We need a cleaner for people with a small, shallow pool who own a filter pump and not much else. It hangs on the pump's suction hose, works its way over floor and walls by itself, and has no electrics at all. This is an entry-level product, bought on price by people who won't pay for a robot, so cost matters a lot. Plan on 30,000 a year. Families pick it off a shelf, so it should look like a shark.

It has to run on a 0.5 hp pump giving 4,500 l/h, with about 0.3 bar of suction, in water up to 1.5 m deep. It takes the female cuff of a standard 38 mm (1½ inch) pool hose and mustn't wind that hose up; the hose can tug at it with 60 N. It should pick up dirt up to 10 mm, and whatever gets past the foot must not stick inside, so keep the way clear for 15 mm from there on. It has to come back down from walls and free itself from steps and corners, where it gets bumped with about 5 N. Expect chlorine, full sun and 0 to 50 °C.

For the carton, stay within 650 x 450 x 500 mm. Keep it under 1.5 kg dry, because people fish it out one-handed. Parts that wear must be changeable at home with nothing more than a screwdriver.

## Design

**What 4,500 l/h can do**

The pump gives 1.25 l/s at 30 kPa, or 37.5 W of water power. That has to hold the cleaner down, carry dirt and move it. A turbine with geared wheels would use the power well, but it needs shafts, gears and bearings in gritty water, and 15 mm dirt would have to pass its blades. A pulsing rubber diaphragm is simpler, but a thin working membrane in chlorine is a regular spare part. I choose a hammer: a loose flap that shuts one of two parallel passages, then the other. Each shut-off stops a moving water column, and that column's momentum jolts the cleaner forward.

The passages are divided over 0.24 m, so a beat gives about 1.25 kg/s × 0.24 m = 0.3 N s along the tube. The tube's lean decides how much of that is travel. At 70° above the floor only a third is horizontal. At 30° the cleaner would be about 653 mm long, over the carton limit. I take 50°, where 0.64 of the impulse acts along the floor and 0.77 of it upward, which unloads the foot.

**A hammer without a pin**

The hammer is a 22° wedge of TPU, 35 mm wide, reaching 77 mm from its rocking axis. It swings 15° inside a V-shaped seat with a port in each flank. A port measures about 65 × 27 mm along the flank, roughly 1,740 mm², so 30 kPa holds the hammer shut with 52 N. I allow 100 kPa for the instant of closing, an estimate still to be tested, which makes 174 N. A 3 mm pin would have only 9 mm² to bear on in each 3 mm side wall, with grit in the holes. Instead the hammer's round nose, 9 mm across, rocks in the tip of the V over its full width.

With the hammer on one seat, the gap at its free end is 20 mm by about 38 mm, or 760 mm². The water runs at 1.6 m/s there. The hose spigot's 33 mm bore has 855 mm², so neither chokes the other much.

The wall between the passages takes the pulse too. It is a 4 mm ASA plate held in grooves 40.2 mm apart. At 100 kPa the bending moment is 0.1 × 40.2² / 8 = 20 N mm per mm, and the stress 7.6 MPa. That is low for ASA, but its life over millions of beats is still to be tested.

**A shark that can be moulded**

At 30,000 a year all the plastic parts are injection moulded: 17 different mouldings. The body is ASA, which stands sun better than ABS and can be solvent-cemented. Its hollow swells at the gills and belly, so no single core could be drawn out. I split it in its middle plane into two halves with 2.5 mm walls and a lap along the seam. Screws and a gasket would let it open again, but they add parts along two long seams, so I cement it. The valve chamber and dividing wall are trapped between the halves.

The shark features do some work. The dorsal fin carries the float's pivot and ends its swing both ways. The mouths are blind recesses that show the black valve chamber.

**Holding on, and letting dirt in**

A soft TPU disc, 399 mm over its fins, seals against the floor. It is 3 mm thick, and inside a radius of 100 mm it flares up to a hub that turns on the foot. If the foot keeps 3 kPa of suction under that middle area, it is held with 3 kPa × 0.0314 m² = 94 N, an estimate to be tested. When the rim lies flat, six 9 mm holes in the flare still give 380 mm² and 36 channels underneath about 240 mm², so the water gets in at some 2 m/s. There are 54 smaller holes too, but many of them lie on the floor then.

The rim carries 36 raked fins. The long ones stand 28 mm high and reach about 16 mm past the rim, so a wall pushes on them first, above the disc, and curls the rim upward.

The foot pad's sole is eight blocks with slots about 20 mm wide and 10.2 mm high between them. That height sets the largest dirt. Losing just 0.2 mm to wear or squeeze takes it down to the brief's 10 mm, with nothing to spare, so the sole must become taller. The model doesn't have that height yet.

**Coming back down, and getting off steps**

A 204 g stainless bar sits crosswise under the belly and weighs 1.75 N in water, less a little for the air in its sealed pod. Above it a sealed PP float displaces 138 ml and lifts about 1.1 N on a free-swinging arm. The arm's pivot is 110 mm above the bar, which gives a righting couple of about 0.12 N m when the body is pitched 90° and the arm swings free, and more when the arm rests on a stop. At 1.5 m the float sees 15 kPa, only 0.015 × 25 / 2 = 0.2 MPa in its 2 mm wall. It is welded shut, because a leaking float is useless.

At the hose end a free wheel, 261 mm across, rolls the head along whatever it touches. Its foremost point is nearly 190 mm ahead of the disc. A 5 N push along the rim gives 0.65 N m to turn it, against a few hundredths of friction. Five spokes and two rings of PP make it springy. If one spoke carried the whole 5 N along the axle it would reach 32 MPa, about PP's yield, so the design relies on the rings to share the load.

**The hose joint**

The PP spigot tapers 1° a side from 38.7 mm, so the cuff wedges on. Its flange runs between two HDPE bushes; acetal would slide well, but chlorine attacks it. At 60 N the thrust face carries 60 / 377 mm² = 0.16 MPa. The pull goes on through the collar into two lugs on the body's neck, each bearing on about 5 mm²: 30 / 5 = 6 MPa. With a friction factor of 0.2 the swivel needs 60 × 0.2 × 22 mm = 0.26 N m to turn under full pull, and much less in normal running. There is no seal; what leaks in is pool water.

**Putting it together and opening it**

The valve chamber and dividing wall go into one body half, and the other closes over them. Ballast, caps, foot flange and foot ring follow. After the cement has cured, the hammer slides up through the inlet, and a baffle plate with two bought 2.9 × 9.5 screws keeps it in. Bushes, spigot, collar and wheel stack on the neck and snap. The float arm goes astride the fin on a bought 3 × 16 grooved pin. The disc comes last, held by the foot pad, which presses in by hand.

For service, two screws release the baffle through the foot's bore, and the hammer drops out. The pad and disc should need no tools. There are no cables, and the only hose is the pool's.

**Check against the brief**

- Size: met, at most 588 × 399 × 445 mm, however the disc is turned.
- Mass: met, about 1.2 kg (body group 719 g, disc 309 g, the rest about 130 g).
- 38 mm cuff: the taper runs from 38.7 to 37.9 mm, so a 38 mm cuff starts near the tip and has to stretch by up to 0.7 mm. Its fit over the cuff's tolerance and its grip against 60 N are to be tested.
- 60 N hose pull: to be tested. The stresses on bushes and lugs are low, but the lugs sit 6.5 mm off the axis, so the pull also tries to tip the snapped collar with 60 × 6.5 = 390 N mm. Whether the snap holds against that has to be worked out.
- Hose not winding up: to be tested under pull.
- 10 mm dirt: the slots pass it at 10.2 mm when new, with almost nothing to spare, so this stays open until the sole is raised. The soft disc must also lift over it; to be tested.
- 15 mm clear inside: I estimate 17 mm at the tightest place; to be tested with a ball.
- 4,500 l/h and 0.3 bar: to be tested. The step per beat depends on friction under the disc, which I can't settle on paper. The head has no bypass, so a stronger pump needs a regulator in the line.
- Walls, steps and corners: to be tested.
- 5 N bumps: not shown. How much the rings take off one spoke must be calculated, and the spokes made deeper if it is too little; then to be tested. I expect about 10 mm of flex; the wheel is no carrying handle.
- 1.5 m depth: the float's wall is hardly stressed; the tightness of its weld is to be tested.
- Chlorine, sun, 0 to 50 °C: ASA suits the sun, but the PP and HDPE need UV-stabilised grades and the TPU a UV-stabilised ether grade, which aren't specified yet; ageing to be tested. The hammer has 0.5 mm a side to grow.
- Home service: met for the hammer; to be tested for disc and pad, as the pad's square barb must let go by hand, and for the bushes, which lie under the snapped collar. Missed for the valve seat: the cemented body can't be opened, so a worn seat ends its life. Before release the seat must get a liner that can be changed through the foot and leaves the way clear for 15 mm, which costs one more mould. The model doesn't have this liner yet. The seat is about 56 mm across where the hammer's end closes, while the inlet lets at most 62.4 × sin 50° = 48 mm through along the tube. So it has to be worked out how the liner folds or splits to go in, what holds it against the pulse, and where its thickness comes from, as the hammer closes only about 1 mm inside the throat's wall.
- Shark look: met with fin, gills and mouths.
- Cost: not costed. Seventeen moulds are the main burden. Moulds, material and assembly need prices at 30,000 a year before release.

design.py (build123d, millimetres) builds the pieces and their assembly, and ends with product, the parts list, where each made piece names the folder of its shop programs. Its other words: bodies: what moves as one, the first standing still; joins: how the copies of a body hold; joints: a tree, each at 0 in the pose drawn; holds_by: the pair that keeps a setting, or hand, or load; stops: copies that meet at the end of a range; rolls: how it runs on the floor; order: each copy with the way it comes from, and how far; show: about six seconds of the product at work; set: formed after fitting; along: threaded on before the wire is fixed; yearly: how many are made in a year; spec: the ratings, loads, sizes and flows of such a product; turn: leaves its place by turning. Part 1 of 2:

FILE: design.py
"""Hydraulic suction pool cleaner of the hammer type. It leans, and travels, toward +x."""
import math
from functools import cache

from build123d import *


BASE = (Align.CENTER, Align.CENTER, Align.MIN)


def sin(degrees):
    return math.sin(math.radians(degrees))


def cos(degrees):
    return math.cos(math.radians(degrees))


def tan(degrees):
    return math.tan(math.radians(degrees))


# ---------------------------------------------------------------- sizes
# Frame of the body: s runs up the tube, u across it toward the belly, y sideways.
TILT = 50
AXIS_Z = 17
BODY = Plane(Location((0, 0, AXIS_Z), (0, 90 - TILT, 0)))
WALL = 2.5
DRAFT = 0.7
LEAN = 2  # draft of the skin at the seam
PLAY = 0.15  # a side, between mouldings that slide into each other
BOND = 0.1  # gap that the solvent cement fills between two ASA mouldings
RIB = 1.5
SCAR = 0.6  # room for what is left of a gate

# Tube and shoulder: s, back u, belly u, half width, flat on the flank
TUBE = [(45, -27.7, 33.5, 27.8, 12), (376, -28.8, 29.5, 26.8, 10)]
SHOULDER = [TUBE[1], (388, -28.5, 28.7, 26.6, 9), (400, -27.1, 27.1, 25.9, 6), (411, -24.6, 24.6, 24.7, 2)]
TUBE_FULL = 0.57
NECK_R, NECK_START, NECK_END = 24, SHOULDER[-1][0], 437
LUG_U, LUG_S, LUG_WIDTH, LUG_LENGTH, LUG_PROUD, LUG_PLAY = -6.5, 430.5, 6.5, 5.5, 0.95, 0.25

# Head: z, snout u, belly u, half width, rounding of snout and of belly, fullness of the snout
HEAD = [(14, -36.4, 38, 36.4, 28, 16, 0.64), (28, -35.7, 38, 35.2, 23, 16, 0.71), (42, -34.7, 38, 34, 18, 16, 0.78),
        (56, -33.4, 38, 32.8, 13.5, 17, 0.85), (70, -31.8, 39, 31.8, 9.5, 20, 0.91), (84, -30, 42, 31.3, 7, 26, 0.95),
        (98, -28.2, 46, 31.2, 7, 33, 0.95), (112, -26.4, 42.5, 31.2, 7, 37, 0.95), (126, -24.6, 34, 31.1, 7, 39, 0.95),
        (140, -23.4, 26, 29.4, 7, 40, 0.95), (154, -23, 18, 23, 7, 40, 0.95)]
BELLY_FULL = 0.75
TOE = [(-0.7, 0.8), (0.7, 1.7), (2.2, 0.6), (5, -0.4)]  # blend of the snout into the flange: height over the flange, swell
BROW_X, BROW_Z, BROW_SLOPE, BROW_WIDTH = 16.5, 82.5, 36, 29.8
JAW_X, JAW_Z, JAW_WIDTH, JAW_SLOPE, JAW_BEVEL = 73, 54, 32.5, 66, 28

# Gills: x and z of the front end and slope; then, for the foot of the slit, the flap's edge and the top of its ramp:
# height over the edge, front, rear, half width, rounding of front and of rear
GILLS = [(28, 82, 31, [(-7.5, 0, 56, 30.5, 25, 14), (0, -6, 63.5, 36.5, 31, 19), (34, 16, 54, 29, 18, 14)]),
         (12, 60, 20, [(-7.5, -4, 56, 32, 25, 14), (0, -6, 64.5, 38, 31, 19), (24, 10, 63, 29.5, 22, 14)])]
DIMPLE_S, DIMPLE_D, DIMPLE_FLOOR = 58, 2.5, 33

# Lip round the mouth, a blind recess that shows the black valve chamber: z, front x, rear x, half width
LIP = [(15, -27, 60, 43), (23, -24.5, 66.5, 43), (31, -16, 70.5, 42), (39, 1, 69.5, 37.5), (47, 24, 63, 28)]
MOUTH = [(-11, 20), (-6, 40), (30, 36), (84, 24)]  # poles of the arch
MOUTH_DRAFT = 3

# Dorsal fin: s, height of its crest over the axis, half width
FIN = [(72, 26, 2.6), (88, 29.5, 3.3), (104, 36.5, 3.7), (120, 44.5, 3.8), (136, 47.8, 3.8), (152, 46.6, 3.8),
       (168, 44.9, 3.8), (184, 43.2, 3.8), (200, 41.5, 3.8), (216, 39.8, 3.8), (232, 38.1, 3.8), (248, 36.4, 3.8),
       (264, 34.7, 3.7), (280, 33, 3.6), (296, 31.3, 3.4), (312, 29.6, 3.1), (328, 27.9, 2.6)]
FIN_ROOT = 24
GUSSET_S, GUSSET_PITCH, GUSSETS, SADDLE_S = 126, 17.5, 4, 200
# Gussets at its root, and the saddle beside the float's pivot: y, u, half length, half height
GUSSET = [(-0.1, -26, 7.5, 16.5), (8, -25, 4.5, 1.2)]
SADDLE = [(-0.1, -25, 11, 4.4), (10, -24.5, 8.5, 3.9), (14, -22.5, 4, 1)]
DOWEL_U, DOWEL_S, DOWEL_D, DOWEL_LENGTH = -33, 152, 3, 1.6
STEP, STEP_DEPTH = 1.2, 1.5  # lap along the whole seam

# Ballast pod
POD_U, POD_S, POD_R, POD_HALF, CAP_DOME = 44, 122, 19.4, 32, 7
POD_BORE_R, CRADLE = 16.15, 62
BALLAST_D, BALLAST_LENGTH = 25, 52  # it lies against the pod's outer side, clear of the lower passage
BALLAST_U = POD_U + POD_BORE_R - PLAY - BALLAST_D / 2

# Hammer and its chamber
VALVE_U, PIVOT_S = 3, 121
WEDGE, SWING = 22, 15
HAMMER_REACH, HAMMER_TIP, HAMMER_WIDTH, HAMMER_CORNER, HAMMER_BEVEL = 77, 4.5, 35, 1.5, 0.8
CHEEK, HAMMER_HEAD, WEB, WAVE_PITCH, WAVE = 7.5, 8, 6.5, 18, 3
PIT_D, PIT_DEPTH, PIT_PITCH_U, PIT_PITCH_Y = 9, 5, 11.5, 15
CHAMBER_WALL, CHAMBER_SIDE, CHAMBER_DRAFT, THROAT, SIDE_PLAY, TIP_PLAY = 2, 3, 1, 29, 0.5, 0.2
SEAT_WALL, CHAMBER_FILLET = 3.5, 1
PORT_TOP, PORT_SILL, PORT_WIDTH, PORT_CORNER = 6, 68, 26, 5
FLANK = math.sqrt((HAMMER_REACH - HAMMER_CORNER) ** 2 - (HAMMER_TIP - HAMMER_CORNER) ** 2)
SEAT = (WEDGE + SWING) / 2 - math.degrees(math.asin((TIP_PLAY - 0.02) / FLANK))
APEX = HAMMER_TIP + TIP_PLAY + SEAT_WALL
WING_FRONT, WING_HALF, WING = -7, 32, 1.8  # the floors of the mouths

# Dividing wall, cemented into a groove of each body half
DIVIDER, DIVIDER_DRAFT, DIVIDER_START, DIVIDER_END = 4, 0.5, PIVOT_S + APEX + BOND, 370
DIVIDER_EDGE = [(DIVIDER_START, 28.4), (148, 28.1), (160, 26.6), (168, 24.6), (DIVIDER_END, 24)]  # s, half width
DIVIDER_PLANE = Plane(BODY.from_local_coords((VALVE_U, 0, 0)), x_dir=BODY.z_dir, z_dir=-BODY.x_dir)
DIVIDER_LEAD, GROOVE_Y, SIDE_RIB = 0.6, 20.1, 1.9
SNOUT_RIB, SNOUT_RIB_S, SNOUT_RIB_PITCH, SNOUT_RIBS, SNOUT_RIB_Y = 1.3, 6, 20, 3, 2.5

# Foot
FLANGE_Z, FLANGE_TOP, FLANGE_R, FLANGE_LOBE, FLANGE_LOBES = 20, 22.5, 71.5, 2.2, 6
GULLET_FRONT, GULLET_REAR, GULLET_HALF, GULLET_CORNER = 38, 62.5, 30.5, 11
INLET_FRONT, INLET_REAR, INLET_HALF = -30, 32.4, 18.5
KEY_GAP, GATE_X, GATE_WIDTH, GATE_DEPTH = (9, 24), -40.4, 2.2, 4
RING_Z, RING_R, RING_BEAD_R = 14.2, 66.6, 68.5
RING_BEAD_Z = (RING_Z + FLANGE_Z) / 2
RING_FLOOR, RING_BORE_R, RING_HOLE_R, RING_RIB_R = 2, 65.2, 44.7, 50
SCREW_X, SCREW_Y, SCREW_D, SCREW_LENGTH, BOSS_D, BOSS_TOP = 36, 11, 2.9, 9.5, 6.6, 29.5
SCREWS = [(SCREW_X, SCREW_Y), (SCREW_X, -SCREW_Y)]
BAFFLE_R, BAFFLE_Z, BAFFLE_FRONT, BAFFLE_EDGE, BAFFLE_HALF = 41, 17.5, 8, 27, 22
KEEPER, KEEPER_TOP_X, KEEPER_PLAY = 3.8, 22, 1.2  # two horns of the baffle plate under the hammer's end
SOLE_R, SOLE, SOLE_POCKET, PAD_NECK_R, PAD_BORE_R, PAD_BARB = 58, 10.2, (13.5, 7), 45.3, 42.6, 1.6
SOLE_SLOTS, SOLE_SLOT = 8, 20

# Disc
DISC_HOLE_R, DISC_HUB_R, DISC_HUB_Z, DISC, DISC_FLAT_R = 46, 60, SOLE + 0.2, 3, 100
CHANNEL, CHANNEL_DEPTH = 5.5, 1.3  # in the underside, one from each scallop inward
VALLEY_R, PETAL_R, PETAL_TIP, FINS = 166, 183, 3, 36
FIN_FOOT_R, FIN_RAKE, FIN_THICK, FIN_DRAFT = 153, 52, 2.4, 1
LONG_FIN, SHORT_FIN = (24, 3.7), (13.5, 5.5)  # height and radius of the tip
HOLE_GROUPS, LARGE_HOLE, LARGE_HOLE_R, SMALL_HOLE = 6, 9, 76, 4.5
SMALL_HOLES = [(82, 0), (106, 0), (130, 0), (90, 30), (99, 20), (99, 40), (120, 25.5), (120, 34.5), (141, 30)]  # radius, angle

# Float and its arm; the dorsal fin ends the swing both ways
ARM_U, ARM_S, ARM_LEAN, ARM_RANGE = -34, 197.5, 1.5, (-117.8, 24.5)
FLOAT_R, FLOAT_STRAIGHT, FLOAT_WALL, FLOAT_Z, FLOAT_STEP = 25, 37, 2, 96, 2
WELD_SHEAR, WELD_LEAD, WELD_TRAP = 0.3, 0.5, 0.6  # shear joint: interference a side as moulded, lead-in, room for the melt
RAIL_Y, RAIL, RAIL_BLEND, EYE_R, EYE_Y, RUNG_Z, RUNG, BAND_Z, BAND = 9.5, 3.2, 5, 4, 5.7, 53, 2.4, 35.5, 6.5
FLOAT_PIN_D, FLOAT_PIN_LENGTH, PIVOT_BOSS_R = 3, 16, 4.2
EYE_D, PIVOT_HALF = FLOAT_PIN_D + 0.3, EYE_Y - RAIL / 2 - 0.2

# Swivel; the spigot takes the female cuff of a 38 mm (1 1/2 inch) pool hose, which wedges on its taper
SPIGOT_ROOT_D, SPIGOT_TAPER, SPIGOT_END, SPIGOT_BORE_R = 38.7, 1, 482, 16.5
JOURNAL_R, THRUST_R, THRUST, BEARING_WEB, BEARING_SLEEVE, SWIVEL_PLAY = 20, 23.2, 2.4, 1.8, 7, 0.15
SWIVEL_S = NECK_END + BEARING_WEB + SWIVEL_PLAY + THRUST / 2
COLLAR_START, COLLAR_R, COLLAR_LIP_R, COLLAR_CREST, COLLAR_BAND, WAIST_R = NECK_START + 0.3, 28.6, 27, 9, 15, 26.7
COLLAR_WALL, COLLAR_RIBS = 2.3, 8
COLLAR_CEILING = 2 * SWIVEL_S - NECK_END + PLAY
COLLAR_SHOULDER = COLLAR_CEILING + COLLAR_WALL
COLLAR_WINDOW = LUG_S - LUG_PLAY - COLLAR_START + (LUG_LENGTH + 1) / 2
SEAT_R, BEAD, BEAD_LENGTH, BEAD_WIDTH = 23.4, 0.85, 3, 12
FRAME_Y, FRAME_WIDTH, FRAME_LENGTH = 31, 12.5, 14.5

# Deflector wheel
WHEEL_S, RIM_R, RIM, HOOP_R, HOOP, SPOKES, SPOKE = 447, 128, 5, 62, 4.7, 5, 4.4
BLADE_R, BLADE_LENGTH, BLADE_WIDTH = 101, 40, 7.5
BLADE = [(-0.5, 0), (-0.12, 1), (0.12, 1), (0.5, 0)]  # share of its length, share of its swelling
HUB_R, HUB_TOP, HUB_SKIRT, HUB_WALL, HUB_PLAY = 30.6, 5, 5.5, 2, 0.25
LOBE_R, LOBE_HALF, LOBE_PROUD = 16, 7, 1.4  # on the hub, between the spokes
SPOKE_ROOT = [(HUB_R - 1.6, 8, 6.6), (HUB_R + 5, SPOKE, 5.8), (HOOP_R, SPOKE, 5.2)]  # radius, width, depth
COLLAR_TOP = WHEEL_S + HUB_TOP + 0.4 + BEAD_LENGTH - COLLAR_START
CUFF_STOP = COLLAR_START + COLLAR_TOP + 1.5  # the spigot's shoulder keeps the cuff off the collar


# ---------------------------------------------------------------- places and sections
def x_at(u, z):
    """Where the body's line u crosses the height z."""
    return (u + (z - AXIS_Z) * cos(TILT)) / sin(TILT)


def spot(u, s, y=0):
    return BODY.from_local_coords((u, y, s))


def sideways(u, s, y=0):
    """A plane at y that looks sideways, its x along the tube."""
    return Plane(spot(u, s, y), x_dir=BODY.z_dir, z_dir=(0, 1, 0))


def half_section(plane, front, rear, width, nose, tail, full, past):
    """One side of a rounded section: it starts past the seam and rounds into a flat flank."""
    a, b = full
    rise = width + past
    with BuildSketch(plane) as section:
        with BuildLine():
            Bezier((front, -past), (front + a * rise * tan(LEAN), a * rise - past), (front + nose * (1 - a), width), (front + nose, width))
            Line((front + nose, width), (rear - tail, width))
            Bezier((rear - tail, width), (rear - tail * (1 - b), width), (rear - b * rise * tan(LEAN), b * rise - past), (rear, -past))
            Line((rear, -past), (front, -past))
        make_face()
    return section.sketch


def tube_section(row, inset):
    s, back, belly, width, flat = row
    rounding = (belly - back - flat) / 2 - inset
    return half_section(BODY.offset(s), back + inset, belly - inset, width - inset, rounding, rounding, (TUBE_FULL, TUBE_FULL), 0.5 + inset / 10)


def head_section(row, inset):
    z, snout, belly, width, nose, tail, full = row
    return half_section(Plane.XY.offset(z), x_at(snout + inset, z), x_at(belly - inset, z), width - inset, nose - inset, tail - inset,
                        (full, BELLY_FULL), 1 + inset / 10)


def snout_row(z):
    """The head's sizes at a height just above the foot flange."""
    low, high = HEAD[:2]
    return [a + (b - a) * (z - low[0]) / (high[0] - low[0]) for a, b in zip(low, high)]


def gill_sections(gill, inset):
    x, z, slope, rows = gill
    plane, thick = Plane(Location((x, 0, z), (0, slope, 0))), 1.1 * inset
    return [half_section(plane.offset(height + inset / 3), front + thick, rear - thick, width - thick, nose - thick, tail - thick,
                         (0.82, 0.72), 1.5 + inset / 10 + slope / 200) for height, front, rear, width, nose, tail in rows]


def lip_section(row, inset):
    z, front, rear, width = row
    return half_section(Plane.XY.offset(z - inset / 2), front + inset, rear - inset, width - inset, 16 - inset, 19 - inset, (0.85, 0.72), 2 + inset / 10)


def mouth_section(y, grow):
    """The arch of the left mouth at y."""
    grow += (y - LIP[0][3]) * tan(MOUTH_DRAFT)
    (x0, z0), (x1, z1), (x2, z2), (x3, z3) = MOUTH
    with BuildSketch(Plane.XZ.offset(-y)) as section:
        with BuildLine():
            arch = Bezier((x0 - grow, z0), (x1 - grow, z1 + grow), (x2, z2 + 1.1 * grow), (x3, z3 + grow))
            Polyline(arch @ 1, (x3, -grow), (x0 - grow - 5, -grow), arch @ 0)
        make_face()
    return section.sketch


def slot_section(s, half_u, low, high, u=VALVE_U, draft=DRAFT):
    """A slot across the tube from y = low to high, half_u wide at its far end and drafted from there."""
    wide = half_u + (high - low) * tan(draft)
    with BuildSketch(BODY.offset(s)) as section:
        Polygon((u - wide, low), (u + wide, low), (u + half_u, high), (u - half_u, high), align=None)
    return section.sketch


def chamber_half(s):
    """Half the outer width of the valve chamber."""
    return HAMMER_WIDTH / 2 + SIDE_PLAY + CHAMBER_SIDE + (PIVOT_S - s) * tan(CHAMBER_DRAFT)


def chamber_depth(s):
    """Half the outer depth of the valve chamber's throat, at its corners."""
    return THROAT + CHAMBER_WALL + (PIVOT_S - PORT_SILL - s) * tan(CHAMBER_DRAFT)


def wedge_profile(tip, angle, reach, plane=Plane.XZ):
    """A V with a round tip about the plane's origin that opens downward; angle is that of one flank."""
    with BuildSketch(plane) as profile:
        with BuildLine():
            x, z = tip * cos(angle), tip * sin(angle)
            end = x + (z + reach) * tan(angle)
            ThreePointArc((-x, z), (0, tip), (x, z))
            Polyline((x, z), (end, -reach), (-end, -reach), (-x, z))
        make_face()
    return profile.sketch


# ---------------------------------------------------------------- body
def head(inset):
    with BuildPart() as part:
        loft([head_section(row, inset) for row in HEAD])
        # Flat brow with bevelled edges
        with BuildSketch(Plane(Location((BROW_X, 0, BROW_Z), (0, 90 - BROW_SLOPE, 0)))):
            edge = BROW_WIDTH - inset / 2
            Polygon((inset - 0.2, -6), (inset + 0.7, edge), (inset + 9, edge + 10), (-80, edge + 10), (-80, -6), align=None)
        extrude(amount=200, both=True, mode=Mode.SUBTRACT)
        # Bevel behind the jaw line
        with BuildSketch(Plane(Location((JAW_X, 0, JAW_Z), (0, 90 - JAW_SLOPE, 0)))):
            edge = JAW_WIDTH - inset / cos(JAW_BEVEL)
            Polygon((-20, edge + 20 * tan(JAW_BEVEL)), (50, edge - 50 * tan(JAW_BEVEL)), (50, 60), (-20, 60), align=None)
        extrude(amount=200, both=True, mode=Mode.SUBTRACT)
    return part.part


def hull(inset):
    """The left side of tube, head, gills and mouth, inset under the skin."""
    with BuildPart() as part:
        loft([tube_section(row, inset) for row in TUBE], ruled=True)
        loft([tube_section(row, inset) for row in SHOULDER])
        add(head(inset))
        for gill in GILLS:
            loft(gill_sections(gill, inset), ruled=True)
        loft([lip_section(row, inset) for row in LIP])
        loft([mouth_section(y, inset) for y in (-4, 50)], ruled=True, mode=Mode.SUBTRACT)
    return part.part


def toe():
    """The blend of the snout into the foot flange; it ends in the lip."""
    with BuildPart() as part:
        loft([head_section(snout_row(FLANGE_TOP + height), -swell) for height, swell in TOE], ruled=True)
        split(bisect_by=Plane.YZ.offset(MOUTH[0][0] - 1), keep=Keep.BOTTOM)
    return part.part


def neck_lug():
    with BuildPart() as part:
        with BuildSketch(Plane(BODY.origin, x_dir=BODY.x_dir, z_dir=-BODY.y_dir)):
            Polygon((NECK_R - 1, LUG_S), (NECK_R + LUG_PROUD, LUG_S), (NECK_R + LUG_PROUD, LUG_S + 1.5), (NECK_R - 0.2, LUG_S + LUG_LENGTH),
                    (NECK_R - 1, LUG_S + LUG_LENGTH), align=None)
        revolve(axis=Axis(BODY.origin, BODY.z_dir))
        with BuildSketch(sideways(LUG_U, LUG_S)):
            Rectangle(4 * LUG_LENGTH, LUG_WIDTH)
        extrude(amount=2 * NECK_R, mode=Mode.INTERSECT)
    return part.part


def pod_hollow(radius, grow):
    """The inside of the ballast pod, grown by grow: a V cradles the ballast, and the cap's seat lies beyond its end."""
    with BuildPart() as part:
        with Locations(sideways(POD_U, POD_S, -5)):
            Cone(radius - 5 * tan(DRAFT), radius + 40 * tan(DRAFT), 45, align=BASE)
        with BuildPart(mode=Mode.INTERSECT):
            end = BALLAST_LENGTH / 2 - 0.5 - grow
            loft([wedge_profile(BALLAST_D / 2 + PLAY + grow + y * tan(DRAFT), CRADLE, POD_R,
                                Plane(spot(BALLAST_U, POD_S, y), x_dir=-BODY.z_dir, z_dir=(0, 1, 0))) for y in (-6, end)], ruled=True)
            with Locations(sideways(POD_U, POD_S, end)):
                Cylinder(2 * POD_R, POD_R, align=BASE)
    return part.part


@cache
def skin():
    """The left body half before it is hollowed. No one core could hollow gills and belly, so the body has a seam in its middle plane"""
    with BuildPart() as part:
        add(hull(0))
        add(toe())
        # Dorsal fin, its gussets, and the saddle and boss of the float's pivot
        loft([half_section(BODY.offset(s), -crest, 4 - FIN_ROOT, width, crest - FIN_ROOT, 2, (0.6, 0.6), 0.3) for s, crest, width in FIN])
        for s, rows in [*[(GUSSET_S + k * GUSSET_PITCH, GUSSET) for k in range(GUSSETS)], (SADDLE_S, SADDLE)]:
            for y, u, length, height in rows:
                with BuildSketch(sideways(u, s, y)):
                    Ellipse(length, height)
            loft(ruled=True)
        with Locations(sideways(ARM_U, ARM_S)):
            Cone(PIVOT_BOSS_R, PIVOT_BOSS_R - 0.6, PIVOT_HALF, align=BASE)
        # Ballast pod
        with Locations(sideways(POD_U, POD_S, -3)):
            Cone(POD_R + (POD_HALF + 3) * tan(DRAFT), POD_R, POD_HALF + 3, align=BASE)
        # Neck and the collar's lug
        with Locations(BODY.offset(NECK_START)):
            Cylinder(NECK_R, NECK_END - NECK_START, align=BASE)
        add(neck_lug())
        # Ballast bore, float pivot and the dimple between the gills
        add(pod_hollow(POD_BORE_R, 0), mode=Mode.SUBTRACT)
        with Locations(sideways(ARM_U, ARM_S)):
            Cylinder(FLOAT_PIN_D / 2, 20, mode=Mode.SUBTRACT)
        with Locations(sideways(VALVE_U, DIMPLE_S, DIMPLE_FLOOR)):
            Cylinder(DIMPLE_D / 2, 10, align=BASE, mode=Mode.SUBTRACT)
        # Seam and seat on the foot flange
        with Locations((-100, 0, FLANGE_TOP)):
            Box(600, 100, 500, align=Align.MIN, mode=Mode.INTERSECT)
    return part.part


def hollow(wall):
    """All that lies inside a wall of the left body half."""
    with BuildPart() as part:
        add(hull(wall))
        with Locations(BODY.offset(NECK_START - 1)):
            Cylinder(NECK_R - wall, NECK_END - NECK_START + 5, align=BASE)
        add(pod_hollow(POD_BORE_R + wall, wall), mode=Mode.SUBTRACT)
    return part.part


def rib(u, start, end, thick, crest, draft=DIVIDER_DRAFT):
    """A rib of the left body half about the line u, from s = start to end, drafted from its crest at that y out to the flank."""
    with BuildPart() as part:
        for y in (crest, 40):
            with BuildSketch(sideways(u, (start + end) / 2, y)):
                Rectangle(end - start + 2 * (y - crest) * tan(draft), thick + 2 * (y - crest) * tan(draft))
        loft(ruled=True)
    return part.part


@cache
def room():
    """The water way inside the left body half."""
    with BuildPart() as part:
        add(hollow(WALL))
        # Groove for the dividing wall; beside the valve chamber a rib parts the two passages, down to the mouth's roof
        groove = DIVIDER + 2 * BOND
        add(rib(VALVE_U, 0, DIVIDER_START - 1, SIDE_RIB, -3), mode=Mode.SUBTRACT)
        add(rib(VALVE_U, DIVIDER_START - BOND - RIB, DIVIDER_END, groove + 2 * RIB, GROOVE_Y), mode=Mode.SUBTRACT)
        add(rib(VALVE_U, DIVIDER_START - 2 * BOND, DIVIDER_END + 1, groove + BOND, GROOVE_Y - 1, -DIVIDER_DRAFT) & hollow(WALL))
        # Seat of the valve chamber: roof and dividing wall close on it all round
        loft([slot_section(s, chamber_depth(s) + BOND, -3, chamber_half(s) + BOND) for s in (-40, PIVOT_S - PORT_SILL + 2)], ruled=True)
        with BuildSketch(DIVIDER_PLANE):
            Polygon((40, -3), (DIVIDER_START + chamber_half(DIVIDER_START) * tan(DIVIDER_DRAFT), -3),
                    (DIVIDER_START, chamber_half(DIVIDER_START) + BOND), (40, chamber_half(40) + BOND), align=None)
        extrude(amount=APEX, both=True)
        # Ribs that prop the flat snout on the valve chamber; they stop short of the seam's lap
        for k in range(SNOUT_RIBS):
            s = SNOUT_RIB_S + k * SNOUT_RIB_PITCH
            edge = VALVE_U - chamber_depth(s) - BOND - (chamber_half(s) - SNOUT_RIB_Y) * tan(DRAFT)
            add(rib(edge - 5, s, s + SNOUT_RIB, 10, SNOUT_RIB_Y, DRAFT), mode=Mode.SUBTRACT)
    return part.part


def seam_keys(clear):
    """The dowel, and the lip that laps the seam from snout to neck; grown by clear, they are the hole and the step that take them."""
    outer, inner = [section(hollow(wall), Plane.XZ).faces().sort_by(SortBy.AREA)[-1] for wall in (WALL - STEP - clear, WALL - BOND + 4 * clear)]
    with BuildPart() as part:
        extrude(outer - inner, amount=STEP_DEPTH + clear, dir=(0, 1, 0))
        # It stops short of the foot flange, the valve chamber and the neck's end
        gap = 2 - 3 * clear
        split(bisect_by=Plane.XY.offset(FLANGE_TOP + gap), keep=Keep.TOP)
        split(bisect_by=BODY.offset(NECK_END - gap), keep=Keep.BOTTOM)
        with Locations(BODY.offset(PIVOT_S - PORT_SILL) * Location((VALVE_U + chamber_depth(0) + gap, 0, 0))):
            Box(2 * THROAT, 10, PORT_SILL, align=(Align.MAX, Align.CENTER, Align.MAX), mode=Mode.SUBTRACT)
        with Locations(sideways(DOWEL_U, DOWEL_S, -0.5)):
            Cylinder(DOWEL_D / 2 + clear, DOWEL_LENGTH + 0.5 + 2 * clear, align=BASE)
    return part.part


@cache
def body_half():
    with BuildPart() as part:
        add(skin())
        add(room(), mode=Mode.SUBTRACT)
    return part.part


def make_body_left():
    with BuildPart() as part:
        add(body_half())
        add(seam_keys(BOND), mode=Mode.SUBTRACT)
    return part.part


def make_body_right():
    with BuildPart() as part:
        add(body_half())
        mirror(about=Plane.XZ, mode=Mode.REPLACE)
        add(seam_keys(0))
    return part.part


def make_dividing_wall():
    """It parts the tube into two D-shaped passages, and takes the water hammer in one piece from flank to flank."""
    with BuildPart() as part:
        with BuildSketch():
            Polygon(*[(s, -half) for s, half in DIVIDER_EDGE], *reversed(DIVIDER_EDGE), align=None)
        extrude(amount=DIVIDER / 2, both=True)
        # Lead-in for the grooves
        chamfer(part.edges().filter_by(Plane.XY).filter_by(Axis.Y, reverse=True), DIVIDER_LEAD)
    return part.part


def make_ballast():
    with BuildPart() as part:
        Cylinder(BALLAST_D / 2, BALLAST_LENGTH)
    return part.part


def make_ballast_cap():
    depth = POD_HALF - BALLAST_LENGTH / 2 - PLAY
    root = POD_BORE_R + POD_HALF * tan(DRAFT) - BOND
    tip = root - depth * tan(DRAFT)
    with BuildPart() as part:
        with BuildSketch(Plane.XZ):
            with BuildLine():
                rim = Polyline((tip - 1.7, 0), (tip - 1.6, -depth), (tip - 0.4, -depth), (tip, 0.6 - depth), (root, 0), (POD_R, 0), (POD_R - 0.05, 1))
                dome = Bezier(rim @ 1, (POD_R - 2, 3.5), (POD_R / 2, CAP_DOME), (0, CAP_DOME))
                crown = Line(dome @ 1, (0, CAP_DOME - WALL))
                Bezier(crown @ 1, (POD_R / 2, CAP_DOME - WALL), (tip - 1.8, 2.6), rim @ 0)
            make_face()
        revolve(axis=Axis.Z)
    return part.part


# ---------------------------------------------------------------- valve
def chamber_solid(seat_inset, inset, side_inset, below):
    """The valve chamber's outside, or its inside; the middle of the V's round tip is the origin."""
    with BuildPart() as part:
        extrude(wedge_profile(APEX - seat_inset, SEAT, below), amount=40, both=True)
        for z in (-below, 2 * APEX):
            with BuildSketch(Plane.XY.offset(z)):
                depth, half = chamber_depth(PIVOT_S + z) - inset, chamber_half(PIVOT_S + z) - side_inset
                ridge = depth + half * tan(DRAFT)  # it follows the draft of the body halves
                Polygon((ridge, 0), (depth, half), (-depth, half), (-ridge, 0), (-depth, -half), (depth, -half), align=None)
        loft(ruled=True, mode=Mode.INTERSECT)
    return part.part


def chamber_hollow():
    """The valve chamber's inside, rounded where seat and throat meet the side walls."""
    with BuildPart() as part:
        add(chamber_solid(SEAT_WALL, CHAMBER_WALL, CHAMBER_SIDE, 175))
        sides = part.faces().sort_by(Axis.Y)
        fillet(ShapeList(sides[0].edges() + sides[-1].edges()).filter_by(Axis.X, reverse=True), CHAMBER_FILLET)
    return part.part


VALVE = BODY.location * Location((VALVE_U, 0, PIVOT_S))
VALVE_FOOT = Plane(VALVE.inverse() * Location((0, 0, FLANGE_TOP)))


def chamber_wings():
    """Feet that lie on the foot flange, in the two mouths; they end at the gullet."""
    front, rear = [VALVE_FOOT.from_local_coords(corner).X for corner in ((WING_FRONT, 0, 0), (GULLET_FRONT - PLAY, 0, WING))]
    with BuildPart() as part:
        with Locations((front, 0, -PIVOT_S)):
            Box(rear - front, 2 * WING_HALF, PIVOT_S, align=(Align.MIN, Align.CENTER, Align.CENTER))
        split(bisect_by=VALVE_FOOT.offset(WING), keep=Keep.BOTTOM)
    return part.part


def chamber_ports():
    """One window with round corners through both flanks of the V-seat."""
    with BuildPart() as part:
        with BuildSketch(Plane.YZ) as port:
            top = PORT_WIDTH / 2 + (PORT_SILL - PORT_TOP) * tan(DRAFT)
            Polygon((-PORT_WIDTH / 2, -PORT_SILL), (PORT_WIDTH / 2, -PORT_SILL), (top, -PORT_TOP), (-top, -PORT_TOP), align=None)
            fillet(port.vertices(), PORT_CORNER)
        extrude(amount=2 * THROAT, both=True)
    return part.part


def make_valve_chamber():
    """Throat and V-seat, with one port to each passage; the hammer rocks in the V's tip."""
    with BuildPart() as part:
        add(chamber_solid(0, 0, 0, 170))
        add(chamber_wings())
        # Fork for the dividing wall
        with BuildSketch(Plane.XZ):
            gap = DIVIDER / 2 + BOND
            Polygon((gap, APEX - 1.5), (gap + RIB, APEX - 1.5), (gap + RIB - 0.1, APEX + 3), (gap + 0.3, APEX + 3), (gap, APEX + 2), align=None)
            mirror(about=Plane.YZ)
        extrude(amount=GROOVE_Y - BOND, both=True)
        add(chamber_hollow(), mode=Mode.SUBTRACT)
        add(chamber_ports(), mode=Mode.SUBTRACT)
        split(bisect_by=VALVE_FOOT, keep=Keep.TOP)
    return part.part


def hammer_pocket(side):
    """The hollow between the cheeks on one side of the wavy web."""
    start, end = 3, HAMMER_REACH - HAMMER_HEAD - 1
    steps = round((end - start) / WAVE_PITCH * 8)
    depths = [start + (end - start) * k / steps for k in range(steps + 1)]
    with BuildPart() as part:
        with BuildSketch(Plane.XZ):
            with BuildLine():
                wave = Spline([(side * WEB / 2 + WAVE / 2 * sin(360 * (d - start) / WAVE_PITCH), -d) for d in depths])
                Polyline(wave @ 1, (side * 25, -end - 0.5), (side * 25, 0.5 - start), wave @ 0)
            make_face()
        extrude(amount=HAMMER_WIDTH, both=True)
        with BuildSketch(Plane.XY):
            half = HAMMER_WIDTH / 2 - CHEEK
            Polygon((0, -half), (side * 30, -half - 30 * tan(1)), (side * 30, half + 30 * tan(1)), (0, half), align=None)
        extrude(amount=HAMMER_REACH, both=True, mode=Mode.INTERSECT)
    return part.part


def make_hammer():
    """The flapper, a loose wedge: a round nose to rock on, two cheeks, a wavy web and a dimpled end."""
    with BuildPart() as part:
        extrude(wedge_profile(HAMMER_TIP, WEDGE / 2, HAMMER_REACH + 5), amount=HAMMER_WIDTH, both=True)
        Cylinder(HAMMER_REACH, 4 * HAMMER_WIDTH, rotation=(90, 0, 0), mode=Mode.INTERSECT)
        fillet(part.edges().filter_by(Axis.Y).filter_by(lambda edge: abs(edge.center().X) > 2 * HAMMER_TIP), HAMMER_CORNER)
        with BuildSketch(Plane.XY):
            half, edge = HAMMER_WIDTH / 2, HAMMER_WIDTH / 2 - 30 * tan(DRAFT)
            Polygon((0, -half), (30, -edge), (30, edge), (0, half), (-30, edge), (-30, -edge), align=None)
        extrude(amount=2 * HAMMER_REACH, both=True, mode=Mode.INTERSECT)
        # Bevels along the cheeks clear the rounded roots of the seat's ledges
        with BuildPart(mode=Mode.INTERSECT) as bevel:
            extrude(wedge_profile(HAMMER_TIP + 1, WEDGE / 2, HAMMER_REACH + 5), amount=HAMMER_WIDTH / 2 + 1, both=True)
            chamfer(bevel.edges().filter_by(Plane.XZ), HAMMER_BEVEL + 2)
        for side in (1, -1):
            add(hammer_pocket(side), mode=Mode.SUBTRACT)
        with Locations((0, 0, -HAMMER_REACH - 1)):
            with GridLocations(PIT_PITCH_U, PIT_PITCH_Y, 3, 2):
                Cone(PIT_D / 2 + 0.2, PIT_D / 2 - 0.5, PIT_DEPTH + 1, align=BASE, mode=Mode.SUBTRACT)
    return part.part


# ---------------------------------------------------------------- foot
def snout_outline(inset):
    """The snout's section just above the foot flange."""
    z, snout, belly, width, nose, tail, full = snout_row(FLANGE_TOP + 2.5)
    return half_section(Plane.XY.offset(FLANGE_TOP), x_at(snout + inset, z), x_at(belly, z), width - inset, nose - inset, tail, (full, BELLY_FULL), 0)


def gullet():
    """The wall behind the mouths, which carries the head's rear."""
    with BuildPart() as part:
        for inset, mode in ((0, Mode.ADD), (WALL, Mode.SUBTRACT)):
            with BuildSketch(Plane.XY.offset(FLANGE_TOP)):
                RectangleRounded(2 * (GULLET_REAR - inset), 2 * (GULLET_HALF - inset), GULLET_CORNER - inset)
            extrude(amount=15, taper=-DRAFT if inset else DRAFT, mode=mode)
        split(bisect_by=Plane(Location((GULLET_FRONT, 0, FLANGE_TOP), (0, 92, 0))), keep=Keep.TOP)
        loft([mouth_section(y, -BOND / 2) for y in (0, 50)], ruled=True, mode=Mode.INTERSECT)
        mirror(about=Plane.XZ)
    return part.part


def snout_key():
    """Three ribs inside the snout that set the body on the flange."""
    with BuildPart() as part:
        extrude(snout_outline(WALL + PLAY), amount=2.5, dir=(0, 0, 1))
        extrude(snout_outline(WALL + PLAY + 1.3), amount=2.5, dir=(0, 0, 1), mode=Mode.SUBTRACT)
        with Locations((0, sum(KEY_GAP) / 2, FLANGE_TOP)):
            Box(2 * FLANGE_R, KEY_GAP[1] - KEY_GAP[0], 10, mode=Mode.SUBTRACT)
        split(bisect_by=Plane.YZ.offset(MOUTH[0][0] - 2 * WALL), keep=Keep.BOTTOM)
        mirror(about=Plane.XZ)
    return part.part


def make_foot_flange():
    with BuildPart() as part:
        with BuildSketch(Plane.XY.offset(FLANGE_Z)):
            with BuildLine():
                angles = [k * 90 / FLANGE_LOBES for k in range(4 * FLANGE_LOBES)]
                Spline([Vector(FLANGE_R + FLANGE_LOBE * cos(FLANGE_LOBES * a), 0).rotate(Axis.Z, a) for a in angles], periodic=True)
            make_face()
        extrude(amount=FLANGE_TOP - FLANGE_Z)
        fillet(part.edges().group_by(Axis.Z)[-1], 1.4)
        add(gullet())
        add(snout_key())
        # Inlet; the hammer goes in and out through it
        with BuildSketch(Plane.XY.offset(FLANGE_Z)):
            with Locations(((INLET_FRONT + INLET_REAR) / 2, 0)):
                RectangleRounded(INLET_REAR - INLET_FRONT, 2 * INLET_HALF, 1)
        extrude(amount=FLANGE_TOP - FLANGE_Z, mode=Mode.SUBTRACT)
        # Relief for the gates of the body halves
        with Locations((GATE_X, 0, FLANGE_TOP)):
            Box(GATE_WIDTH + 0.8, 2 * GATE_DEPTH + 1, 2 * SCAR, mode=Mode.SUBTRACT)
        # Spigot for the foot ring
        with BuildSketch(Plane.XZ):
            r = RING_BORE_R - BOND
            Polygon((r - RIB, FLANGE_Z), (r - RIB + 0.1, FLANGE_Z - 3), (r - 0.4, FLANGE_Z - 3), (r, FLANGE_Z - 2.4), (r, FLANGE_Z), align=None)
        revolve(axis=Axis.Z)
        # Bosses for the baffle plate's screws, in the dead corner of the throat
        with Locations([(x, y, FLANGE_Z) for x, y in SCREWS]):
            Cone(BOSS_D / 2, BOSS_D / 2 - 0.2, BOSS_TOP - FLANGE_Z, align=BASE)
            Cylinder(0.4 * SCREW_D, BAFFLE_Z + SCREW_LENGTH + 0.8 - FLANGE_Z, align=BASE, mode=Mode.SUBTRACT)
    return part.part


def keeper():
    """A horn beside the inlet; its top follows the hammer's end, so that the hammer can rock but not drop out."""
    rear, half, height = INLET_REAR - 1, INLET_HALF - PLAY, VALVE.position.Z
    with BuildPart() as part:
        with BuildSketch(Plane.XZ):
            Polygon((BAFFLE_FRONT, FLANGE_Z), (rear, FLANGE_Z), (rear - 0.5, 60), (KEEPER_TOP_X, 60), align=None)
            with Locations((VALVE.position.X, height)):
                Circle(HAMMER_REACH + KEEPER_PLAY, mode=Mode.SUBTRACT)
        extrude(amount=2 * half, both=True)
        with BuildSketch(Plane.YZ):
            with Locations((half - KEEPER / 2, FLANGE_Z)):
                Trapezoid(KEEPER, 45, 90 - DIVIDER_DRAFT, align=(Align.CENTER, Align.MIN))
        extrude(amount=BAFFLE_R, mode=Mode.INTERSECT)
    return part.part


def make_baffle_plate():
    """Keeps the hammer in, and sets the inlet off the chamber's middle so that the hammer starts."""
    with BuildPart() as part:
        with BuildSketch(Plane.XY.offset(BAFFLE_Z)):
            Circle(BAFFLE_R)
            with Locations((BAFFLE_FRONT - 1, 0)):
                RectangleRounded(2 * BAFFLE_R, 2 * BAFFLE_HALF, 2, align=(Align.MIN, Align.CENTER), mode=Mode.INTERSECT)
            RectangleRounded(2 * BAFFLE_EDGE, 2 * (INLET_HALF - KEEPER - 0.5), 5, mode=Mode.SUBTRACT)
            with Locations(SCREWS):
                Circle(SCREW_D / 2 + 0.25, mode=Mode.SUBTRACT)
        extrude(amount=FLANGE_Z - BAFFLE_Z)
        add(keeper())
        add(mirror(keeper(), Plane.XZ, mode=Mode.PRIVATE))
    return part.part


def make_foot_ring():
    """The rim under the flange. Its floor lies high, to leave room for the sole's slots."""
    floor = RING_Z + RING_FLOOR
    with BuildPart() as part:
        with BuildSketch(Plane.XZ):
            with BuildLine():
                bead = ThreePointArc((RING_R, RING_Z), (RING_BEAD_R, RING_BEAD_Z), (RING_R, FLANGE_Z))
                Polyline(bead @ 1, (RING_BORE_R, FLANGE_Z), (RING_BORE_R - 0.04, floor + 0.5), (RING_BORE_R - 0.5, floor),
                         (RING_RIB_R + RIB + 0.1, floor), (RING_RIB_R + RIB, FLANGE_Z), (RING_RIB_R + 0.1, FLANGE_Z), (RING_RIB_R, floor),
                         (RING_HOLE_R, floor), (RING_HOLE_R, RING_Z + 0.4), (RING_HOLE_R + 0.3, RING_Z), bead @ 0)
            make_face()
        revolve(axis=Axis.Z)
    return part.part


def make_foot_screw():
    with BuildPart() as part:
        with BuildSketch(Plane.XZ):
            r = SCREW_D / 2
            Polygon((0, -SCREW_LENGTH), (0.3, -SCREW_LENGTH), (r, 2.3 - SCREW_LENGTH), (r, 0), (2.75, 0), (2.75, 1.4), (1.8, 2.4), (0, 2.4), align=None)
        revolve(axis=Axis.Z)
        with Locations((0, 0, 2.4)):
            Box(3, 0.7, 3, mode=Mode.SUBTRACT)
            Box(0.7, 3, 3, mode=Mode.SUBTRACT)
    return part.part


def make_foot_pad():
    """The sole, the neck that the disc turns on, and a barb that snaps into the foot ring."""
    stem, catch = RING_HOLE_R - 0.1, RING_Z + RING_FLOOR + 0.1
    with BuildPart() as part:
        with BuildSketch(Plane.XZ):
            Polygon((PAD_BORE_R + 1, 0), (SOLE_R - 2, 0), (SOLE_R - 0.2, 2), (SOLE_R, SOLE - 0.3), (PAD_NECK_R, SOLE),
                    (PAD_NECK_R, RING_Z - 0.1), (stem, RING_Z + 0.4), (stem, catch), (stem + PAD_BARB, catch + 0.05),
                    (stem + PAD_BARB - 0.05, catch + 0.7), (stem - 0.4, FLANGE_Z), (PAD_BORE_R - 0.3, FLANGE_Z), (PAD_BORE_R, 1), align=None)
        revolve(axis=Axis.Z)
        # Slots through the sole's whole height let water and dirt in from the floor; the blocks between them are cored
        for k in range(SOLE_SLOTS):
            with BuildSketch(Plane.YZ.rotated((0, 0, 360 * (k + 0.5) / SOLE_SLOTS))):
                Trapezoid(SOLE_SLOT + SOLE * tan(3), SOLE, 87, align=(Align.CENTER, Align.MIN))
            extrude(amount=SOLE_R + 1, mode=Mode.SUBTRACT)
        with BuildSketch():
            with PolarLocations((PAD_BORE_R + SOLE_R - 1) / 2, SOLE_SLOTS):
                SlotOverall(*SOLE_POCKET, rotation=90)
        extrude(amount=SOLE - 3.5, taper=1.5, mode=Mode.SUBTRACT)
    return part.part


# ---------------------------------------------------------------- disc
def disc_flare():
    """The disc's underside from the floor up to the hub, which rides on the sole; it lifts over coarse dirt."""
    return Edge.make_tangent_arc((DISC_FLAT_R, 0), (-1, 0), (DISC_HUB_R, DISC_HUB_Z))


def disc_channels():
    """They lead water and silt in from the rim."""
    with BuildPart() as part:
        with BuildSketch(Plane.YZ.offset(DISC_HUB_R + 10)):
            Trapezoid(CHANNEL + 0.8, CHANNEL_DEPTH + 1, 70, align=(Align.CENTER, Align.MAX))
        channel = extrude(amount=VALLEY_R - DISC_HUB_R - 7, mode=Mode.PRIVATE).moved(Location((0, 0, CHANNEL_DEPTH)))
        with PolarLocations(0, FINS, 180 / FINS):
            add(channel)
    return part.part


def fin_edge(height):
    """The radius of a fin's raked outer edge."""
    return PETAL_R - 0.5 + (height - 1) / tan(FIN_RAKE)


def disc_fin(height, radius):
    """A blade with a round tip, raked outward from the end of its petal."""
    x = fin_edge(height) - radius / sin(FIN_RAKE)
    reach = math.hypot(x - FIN_FOOT_R, height - DISC + 0.5)
    ridge = math.degrees(math.atan2(height - DISC + 0.5, x - FIN_FOOT_R) + math.asin(radius / reach))
    with BuildPart() as part:
        with BuildSketch(Plane.XZ):
            with BuildLine():
                tip = CenterArc((x, height), radius, FIN_RAKE - 90, 180 + ridge - FIN_RAKE)
                Polyline(tip @ 1, (FIN_FOOT_R, DISC - 0.5), (FIN_FOOT_R, 1), (fin_edge(1), 1), tip @ 0)
            make_face()
        extrude(amount=FIN_THICK, both=True)
        with BuildSketch(Plane.YZ):
            Trapezoid(FIN_THICK, 40, 90 - FIN_DRAFT, align=(Align.CENTER, Align.MIN))
        extrude(amount=2 * PETAL_R, mode=Mode.INTERSECT)
    return part.part


def make_disc():
    pitch = 360 / FINS
    with BuildPart() as part:
        with BuildSketch(Plane.XZ):
            with BuildLine():
                top = DISC_HUB_Z + DISC
                add(disc_flare())
                rim = Polyline((DISC_FLAT_R, 0), (PETAL_R + 5, 0), (PETAL_R + 5, DISC - 0.4), (DISC_FLAT_R, DISC))
                back = TangentArc(rim @ 1, (DISC_HUB_R + 2, top - 1.6), tangent=(-1, 0))
                edge = TangentArc((DISC_HUB_R, top), back @ 1, tangent=(1, 0))
                Polyline(edge @ 0, (DISC_HOLE_R, top), (DISC_HOLE_R, DISC_HUB_Z), (DISC_HUB_R, DISC_HUB_Z))
            make_face()
        revolve(axis=Axis.Z)
        add(disc_channels(), mode=Mode.SUBTRACT)
        # Scalloped edge and relief holes
        with BuildSketch():
            with BuildLine():
                for k in range(FINS):
                    corners = [(PETAL_R, -PETAL_TIP / 2, 0), (PETAL_R, PETAL_TIP / 2, 0), (VALLEY_R + 2, -4, 0.5), (VALLEY_R, 0, 0.5),
                               (VALLEY_R + 2, 4, 0.5), (PETAL_R, -PETAL_TIP / 2, 1)]
                    a, b, c, d, e, f = [Vector(r, y).rotate(Axis.Z, (k + share) * pitch) for r, y, share in corners]
                    Polyline(a, b, c)
                    ThreePointArc(c, d, e)
                    Line(e, f)
            make_face()
            with PolarLocations(LARGE_HOLE_R, HOLE_GROUPS, 180 / HOLE_GROUPS):
                Circle(LARGE_HOLE / 2, mode=Mode.SUBTRACT)
            for radius, angle in SMALL_HOLES:
                with PolarLocations(radius, HOLE_GROUPS, angle):
                    Circle(SMALL_HOLE / 2, mode=Mode.SUBTRACT)
        extrude(amount=20, both=True, mode=Mode.INTERSECT)
        for tip, start in ((LONG_FIN, 0), (SHORT_FIN, pitch)):
            fin = disc_fin(*tip)
            with PolarLocations(0, FINS // 2, start):
                add(fin)
    return part.part


# ---------------------------------------------------------------- float
def float_half(side):
    """The upper (1) or lower (-1) half of the capsule."""
    with BuildPart() as part:
        for radius, mode in ((FLOAT_R, Mode.ADD), (FLOAT_R - FLOAT_WALL, Mode.SUBTRACT)):
            with BuildSketch():
                SlotCenterToCenter(FLOAT_STRAIGHT, 2 * radius, rotation=90)
                split(bisect_by=Plane.YZ)
            revolve(axis=Axis((0, 0, 0), (0, -side, 0)), revolution_arc=180, mode=mode)
    return part.part


def make_float_top():
    with BuildPart() as part:
        add(float_half(1))
        # Step for the weld
        with BuildSketch():
            SlotCenterToCenter(FLOAT_STRAIGHT, 2 * FLOAT_R - FLOAT_WALL + 0.1, rotation=90)
        extrude(amount=FLOAT_STEP, mode=Mode.SUBTRACT)
    return part.part


def float_top_blank():
    """The float's top as it is moulded: past a lead-in its step is tighter than the tongue, and that land melts into a trap above it."""
    mouth, land = 2 * FLOAT_R - FLOAT_WALL + 0.1, 2 * (FLOAT_R - WELD_SHEAR) - FLOAT_WALL
    with BuildPart() as part:
        add(float_half(1))
        for z, width in ((0, mouth), (WELD_LEAD, mouth), (WELD_LEAD + WELD_SHEAR, land), (FLOAT_STEP + WELD_TRAP, land)):
            with BuildSketch(Plane.XY.offset(z)):
                SlotCenterToCenter(FLOAT_STRAIGHT, width, rotation=90)
        loft(ruled=True, mode=Mode.SUBTRACT)
    return part.part


def make_float_arm():
    """The ladder and the lower half of the float, in one moulding; z = 0 is the pivot."""
    top, outer = FLOAT_Z - FLOAT_R, RAIL_Y + RAIL / 2
    with BuildPart() as part:
        with BuildSketch(Plane.YZ):
            with BuildLine():
                for y in (RAIL / 2, -RAIL / 2):
                    Line((EYE_Y + y, 0), (EYE_Y + y, EYE_R))
                    TangentArc((RAIL_Y + y, BAND_Z), (EYE_Y + y, EYE_R), tangent=(0, -1))
                Line((EYE_Y - RAIL / 2, 0), (EYE_Y + RAIL / 2, 0))
                # Each rail blends into the float
                shank = Line((outer, BAND_Z), (outer, top - RAIL_BLEND + 0.6))
                blend = TangentArc(shank @ 1, (outer + RAIL_BLEND, top + 0.6), tangent=(0, 1))
                Polyline(blend @ 1, (outer - RAIL, top + 0.6), (outer - RAIL, BAND_Z))
            make_face()
            mirror(about=Plane.YZ)
        extrude(amount=RAIL / 2, both=True)
        with Locations([(0, y, 0) for y in (EYE_Y, -EYE_Y)]):
            Cylinder(EYE_R, RAIL, rotation=(90, 0, 0))
        with Locations((0, 0, RUNG_Z)):
            Cylinder(RUNG / 2, 2 * RAIL_Y, rotation=(90, 0, 0))
        with BuildSketch(Plane.YZ):
            with Locations((0, BAND_Z)):
                RectangleRounded(2 * RAIL_Y + RAIL + 2, BAND, 1.5)
        extrude(amount=RAIL / 2 + 0.5, both=True)
        Cylinder(EYE_D / 2, 4 * EYE_Y, rotation=(90, 0, 0), mode=Mode.SUBTRACT)
        # Half of the capsule, with the tongue for the weld
        bowl = float_half(-1)
        with Locations((0, 0, FLOAT_Z)):
            add(bowl)
        with BuildSketch(Plane.XY.offset(FLOAT_Z)):
            SlotCenterToCenter(FLOAT_STRAIGHT, 2 * FLOAT_R - FLOAT_WALL, rotation=90)
            SlotCenterToCenter(FLOAT_STRAIGHT, 2 * (FLOAT_R - FLOAT_WALL), rotation=90, mode=Mode.SUBTRACT)
        extrude(amount=FLOAT_STEP)
    return part.part


def make_float_pin():
    """A centre-grooved pin to ISO 8742: its ridges bite into the fin, and the arm's eyes turn on its ends."""
    with BuildPart() as part:
        Cylinder(FLOAT_PIN_D / 2, FLOAT_PIN_LENGTH)
        chamfer(part.edges().filter_by(GeomType.CIRCLE), 0.3)
    return part.part


# ---------------------------------------------------------------- swivel and deflector
def make_bearing_ring():
    """A flanged bush; one lies in the neck and one in the collar, with the spigot's flange between them. z = 0 is the thrust face."""
    bore, outer, end = JOURNAL_R + SWIVEL_PLAY, NECK_R - WALL - 0.05, BEARING_WEB + BEARING_SLEEVE
    with BuildPart() as part:
        with BuildSketch(Plane.XZ):
            Polygon((bore + 0.3, 0), (NECK_R - 0.05, 0), (NECK_R - 0.05, BEARING_WEB), (outer, BEARING_WEB), (outer - 0.1, end - 0.6),
                    (outer - 0.4, end), (bore - 0.1, end), (bore, 0.4), align=None)
        revolve(axis=Axis.Z)
        # Flat for the gate
        split(bisect_by=Plane.YZ.offset(NECK_R - SCAR), keep=Keep.BOTTOM)
    return part.part


def make_hose_spigot():
    """z = 0 is the middle of the flange. The taper runs from 38.7 at the shoulder to 37.8 at the tip."""
    top, stop, pilot = SPIGOT_END - SWIVEL_S, CUFF_STOP - SWIVEL_S, NECK_END - BEARING_SLEEVE - 1.5 - SWIVEL_S
    root, flange = SPIGOT_ROOT_D / 2, THRUST / 2
    with BuildPart() as part:
        with BuildSketch(Plane.XZ):
            Polygon((JOURNAL_R - 1.6, pilot), (JOURNAL_R - 0.6, pilot), (JOURNAL_R - 0.1, pilot + 1), (JOURNAL_R, -flange), (THRUST_R, -flange),
                    (THRUST_R, flange), (JOURNAL_R, flange), (JOURNAL_R - 0.15, stop), (root, stop),
                    (root - (top - 1.5 - stop) * tan(SPIGOT_TAPER), top - 1.5), (root - 1.3, top),
                    (SPIGOT_BORE_R, top), (SPIGOT_BORE_R + 1, pilot + 2), align=None)
        revolve(axis=Axis.Z)
    return part.part

def collar_bore():
    """The collar's inside, with the ribs that steady it on the neck and the seat of the upper bearing ring."""
    ceiling, bore, skirt = COLLAR_CEILING - COLLAR_START, NECK_R + 0.05, NECK_R + LUG_PROUD + LUG_PLAY
    seat, seat_end, hole = NECK_R - WALL, ceiling + BEARING_SLEEVE + 0.5, JOURNAL_R + 0.5
    with BuildPart() as part:
        with BuildSketch(Plane.XZ):
            Polygon((0, 0), (skirt + 0.15, 0), (skirt, COLLAR_BAND - 4), (bore + 0.15, COLLAR_BAND + 1), (bore, ceiling), (seat + 0.1, ceiling),
                    (seat, seat_end), (hole + 0.05, seat_end), (hole, COLLAR_TOP), (0, COLLAR_TOP), align=None)
        revolve(axis=Axis.Z)
        for k in range(COLLAR_RIBS):
            for z, inner, width in ((0.8, bore + 0.25, RIB - 0.3), (COLLAR_BAND + 1.5, bore + 0.11, RIB + 0.1)):
                with BuildSketch(Plane.XY.offset(z).rotated((0, 0, 360 * k / COLLAR_RIBS))):
                    with Locations((inner, 0)):
                        Rectangle(COLLAR_WALL, width, align=(Align.MIN, Align.CENTER))
            loft(ruled=True, mode=Mode.SUBTRACT)
    return part.part


def wheel_barb():
    """One of two catches; the deflector's hub goes oval to pass them."""
    catch = COLLAR_TOP - BEAD_LENGTH
    with BuildPart() as part:
        with BuildSketch(Plane.XZ):
            Polygon((SEAT_R - 1, catch - 0.15), (SEAT_R + BEAD, catch), (SEAT_R + BEAD, catch + 0.4), (SEAT_R - 0.5, COLLAR_TOP - 0.4),
                    (SEAT_R - 1, COLLAR_TOP - 0.4), align=None)
        revolve(axis=Axis.Z)
        with BuildSketch(Plane.XY.offset(catch - 1)):
            Trapezoid(BEAD_WIDTH + 2, SEAT_R + 2, 87, align=(Align.CENTER, Align.MIN))
        extrude(amount=BEAD_LENGTH + 1, mode=Mode.INTERSECT)
    return part.part


def make_swivel_collar():
    """z = 0 is the lower edge."""
    shoulder = COLLAR_SHOULDER - COLLAR_START
    with BuildPart() as part:
        with BuildSketch(Plane.XZ):
            with BuildLine():
                band = TangentArc((COLLAR_R, COLLAR_CREST), (COLLAR_LIP_R, 0), tangent=(0, -1))
                waist = Bezier(band @ 0, (COLLAR_R, COLLAR_BAND), (WAIST_R + 0.1, COLLAR_BAND - 1), (WAIST_R, COLLAR_BAND + 4))
                Polyline(waist @ 1, (WAIST_R - 0.2, shoulder - 1.5), (WAIST_R - 1, shoulder - 0.2), (SEAT_R, shoulder + 0.1),
                         (SEAT_R, COLLAR_TOP - 1), (SEAT_R - 0.4, COLLAR_TOP - 0.3), (JOURNAL_R + 0.8, COLLAR_TOP), (0, COLLAR_TOP), (0, 0), band @ 1)
            make_face()
        revolve(axis=Axis.Z)
        barb = wheel_barb()
        with PolarLocations(0, 2):
            add(barb)
        # Framed windows for the neck's lugs
        windows = [Plane((LUG_U, side * JOURNAL_R, COLLAR_WINDOW), x_dir=(1, 0, 0), z_dir=(0, side, 0)) for side in (1, -1)]
        for window in windows:
            with BuildSketch(window):
                RectangleRounded(FRAME_WIDTH, FRAME_LENGTH, 4.5)
            extrude(amount=FRAME_Y - JOURNAL_R, taper=6)
            for depth in (0, FRAME_Y):
                with BuildSketch(window.offset(depth)):
                    Rectangle(LUG_WIDTH + 2 * LUG_PLAY + 2 * depth * tan(DRAFT), LUG_LENGTH + 1 + 2 * depth * tan(DRAFT))
            loft(ruled=True, mode=Mode.SUBTRACT)
        add(collar_bore(), mode=Mode.SUBTRACT)
    return part.part


def spoke():
    """An oval spoke that blends into the hub, thins outward and swells into a flat blade near the rim."""
    blade = [(BLADE_R + share * BLADE_LENGTH, SPOKE + swell * (BLADE_WIDTH - SPOKE), SPOKE - 0.1) for share, swell in BLADE]
    with BuildPart() as part:
        for radius, width, depth in [*SPOKE_ROOT, *blade, (RIM_R, SPOKE, SPOKE - 0.1)]:
            with BuildSketch(Plane.YZ.offset(radius)):
                Ellipse(width / 2, depth / 2)
        loft(ruled=True)
    return part.part


def hub_lobe():
    with BuildPart() as part:
        with BuildSketch(Plane.XZ.shift_origin((HUB_R + LOBE_PROUD - LOBE_R, 0, 0))):
            Ellipse(LOBE_R, LOBE_HALF)
            split(bisect_by=Plane.YZ, keep=Keep.BOTTOM)
        revolve(axis=Axis((HUB_R + LOBE_PROUD - LOBE_R, 0, 0), (0, 0, 1)))
        Cylinder(HUB_R - 1.1, 3 * LOBE_HALF, mode=Mode.SUBTRACT)
    return part.part


def make_deflector():
    """z = 0 is the plane of the rings."""
    bore, seat = SEAT_R + HUB_PLAY, COLLAR_SHOULDER + 0.15 - WHEEL_S
    with BuildPart() as part:
        with BuildSketch(Plane.XZ):
            with BuildLine():
                crown = Bezier((HUB_R, 0), (HUB_R - 0.2, HUB_TOP - 1), (HUB_R - 1, HUB_TOP), (HUB_R - 4, HUB_TOP))
                Polyline(crown @ 1, (bore, HUB_TOP), (bore + 0.07, seat + 0.6), (bore + 0.6, seat), (bore + HUB_WALL, seat),
                         (bore + HUB_WALL + 0.1, HUB_TOP - HUB_WALL), (HUB_R - HUB_WALL - 1.5, HUB_TOP - HUB_WALL), (HUB_R - HUB_WALL - 0.5, 1.5),
                         (HUB_R - HUB_WALL - 0.3, -HUB_SKIRT), (HUB_R - 0.5, -HUB_SKIRT), crown @ 0)
            make_face()
        revolve(axis=Axis.Z)
        for radius, thick in ((RIM_R, RIM), (HOOP_R, HOOP)):
            with BuildSketch(Plane.XZ):
                with Locations((radius, 0)):
                    SlotOverall(thick + 0.8, thick, rotation=90)
            revolve(axis=Axis.Z)
        for feature, start in ((hub_lobe(), 0), (spoke(), 180)):
            with PolarLocations(0, SPOKES, start):
                add(feature)
    return part.part


# ---------------------------------------------------------------- assembly
def up_tube(s):
    return BODY.offset(s).location


ARM = Location(spot(ARM_U, ARM_S), (0, ARM_LEAN, 0))

if __name__ == "__main__":
    ballast_cap, bearing_ring, foot_screw = make_ballast_cap(), make_bearing_ring(), make_foot_screw()
    assembly = Compound(children=[
        Location() * make_body_left(),  # Body left-1
        Location() * make_body_right(),  # Body right-1
        DIVIDER_PLANE.location * make_dividing_wall(),  # Dividing wall-1
        Location(spot(BALLAST_U, POD_S), (90, 0, 0)) * make_ballast(),  # Ballast-1
        Location(spot(POD_U, POD_S, -POD_HALF), (90, 0, 0)) * ballast_cap,  # Ballast cap-1
        Location(spot(POD_U, POD_S, POD_HALF), (-90, 0, 0)) * ballast_cap,  # Ballast cap-2
        Location() * make_foot_flange(),  # Foot flange-1
        VALVE * make_valve_chamber(),  # Valve chamber-1
        VALVE * Location((0, 0, 0), (0, -SWING / 2, 0)) * make_hammer(),  # Hammer-1
        Location() * make_baffle_plate(),  # Baffle plate-1
        Location() * make_foot_ring(),  # Foot ring-1
        *[Location((x, y, BAFFLE_Z), (180, 0, 0)) * foot_screw for x, y in SCREWS],  # Foot screw
        Location() * make_foot_pad(),  # Foot pad-1
        Location() * make_disc(),  # Disc-1
        ARM * make_float_arm(),  # Float arm-1
        ARM * Location((0, 0, 0), (-90, 0, 0)) * make_float_pin(),  # Float pin-1
        ARM * Location((0, 0, FLOAT_Z)) * make_float_top(),  # Float top-1
        up_tube(NECK_END + BEARING_WEB) * Location((0, 0, 0), (180, 0, 0)) * bearing_ring,  # Bearing ring-1
        up_tube(2 * SWIVEL_S - NECK_END - BEARING_WEB) * bearing_ring,  # Bearing ring-2
        up_tube(SWIVEL_S) * make_hose_spigot(),  # Hose spigot-1
        up_tube(COLLAR_START) * make_swivel_collar(),  # Swivel collar-1
        up_tube(WHEEL_S) * make_deflector(),  # Deflector-1
    ])

GREEN, BLUE, CYAN, BLACK = "#7fc241 plastic", "#087cc2 plastic", "#08a0cc plastic", "black plastic"
UP, OUTLET = list(BODY.z_dir), list(spot(0, SPIGOT_END - 4))
SLOT_MOUTH = list(Vector(SOLE_R - 1, 0, SOLE / 2).rotate(Axis.Z, 180 / SOLE_SLOTS))
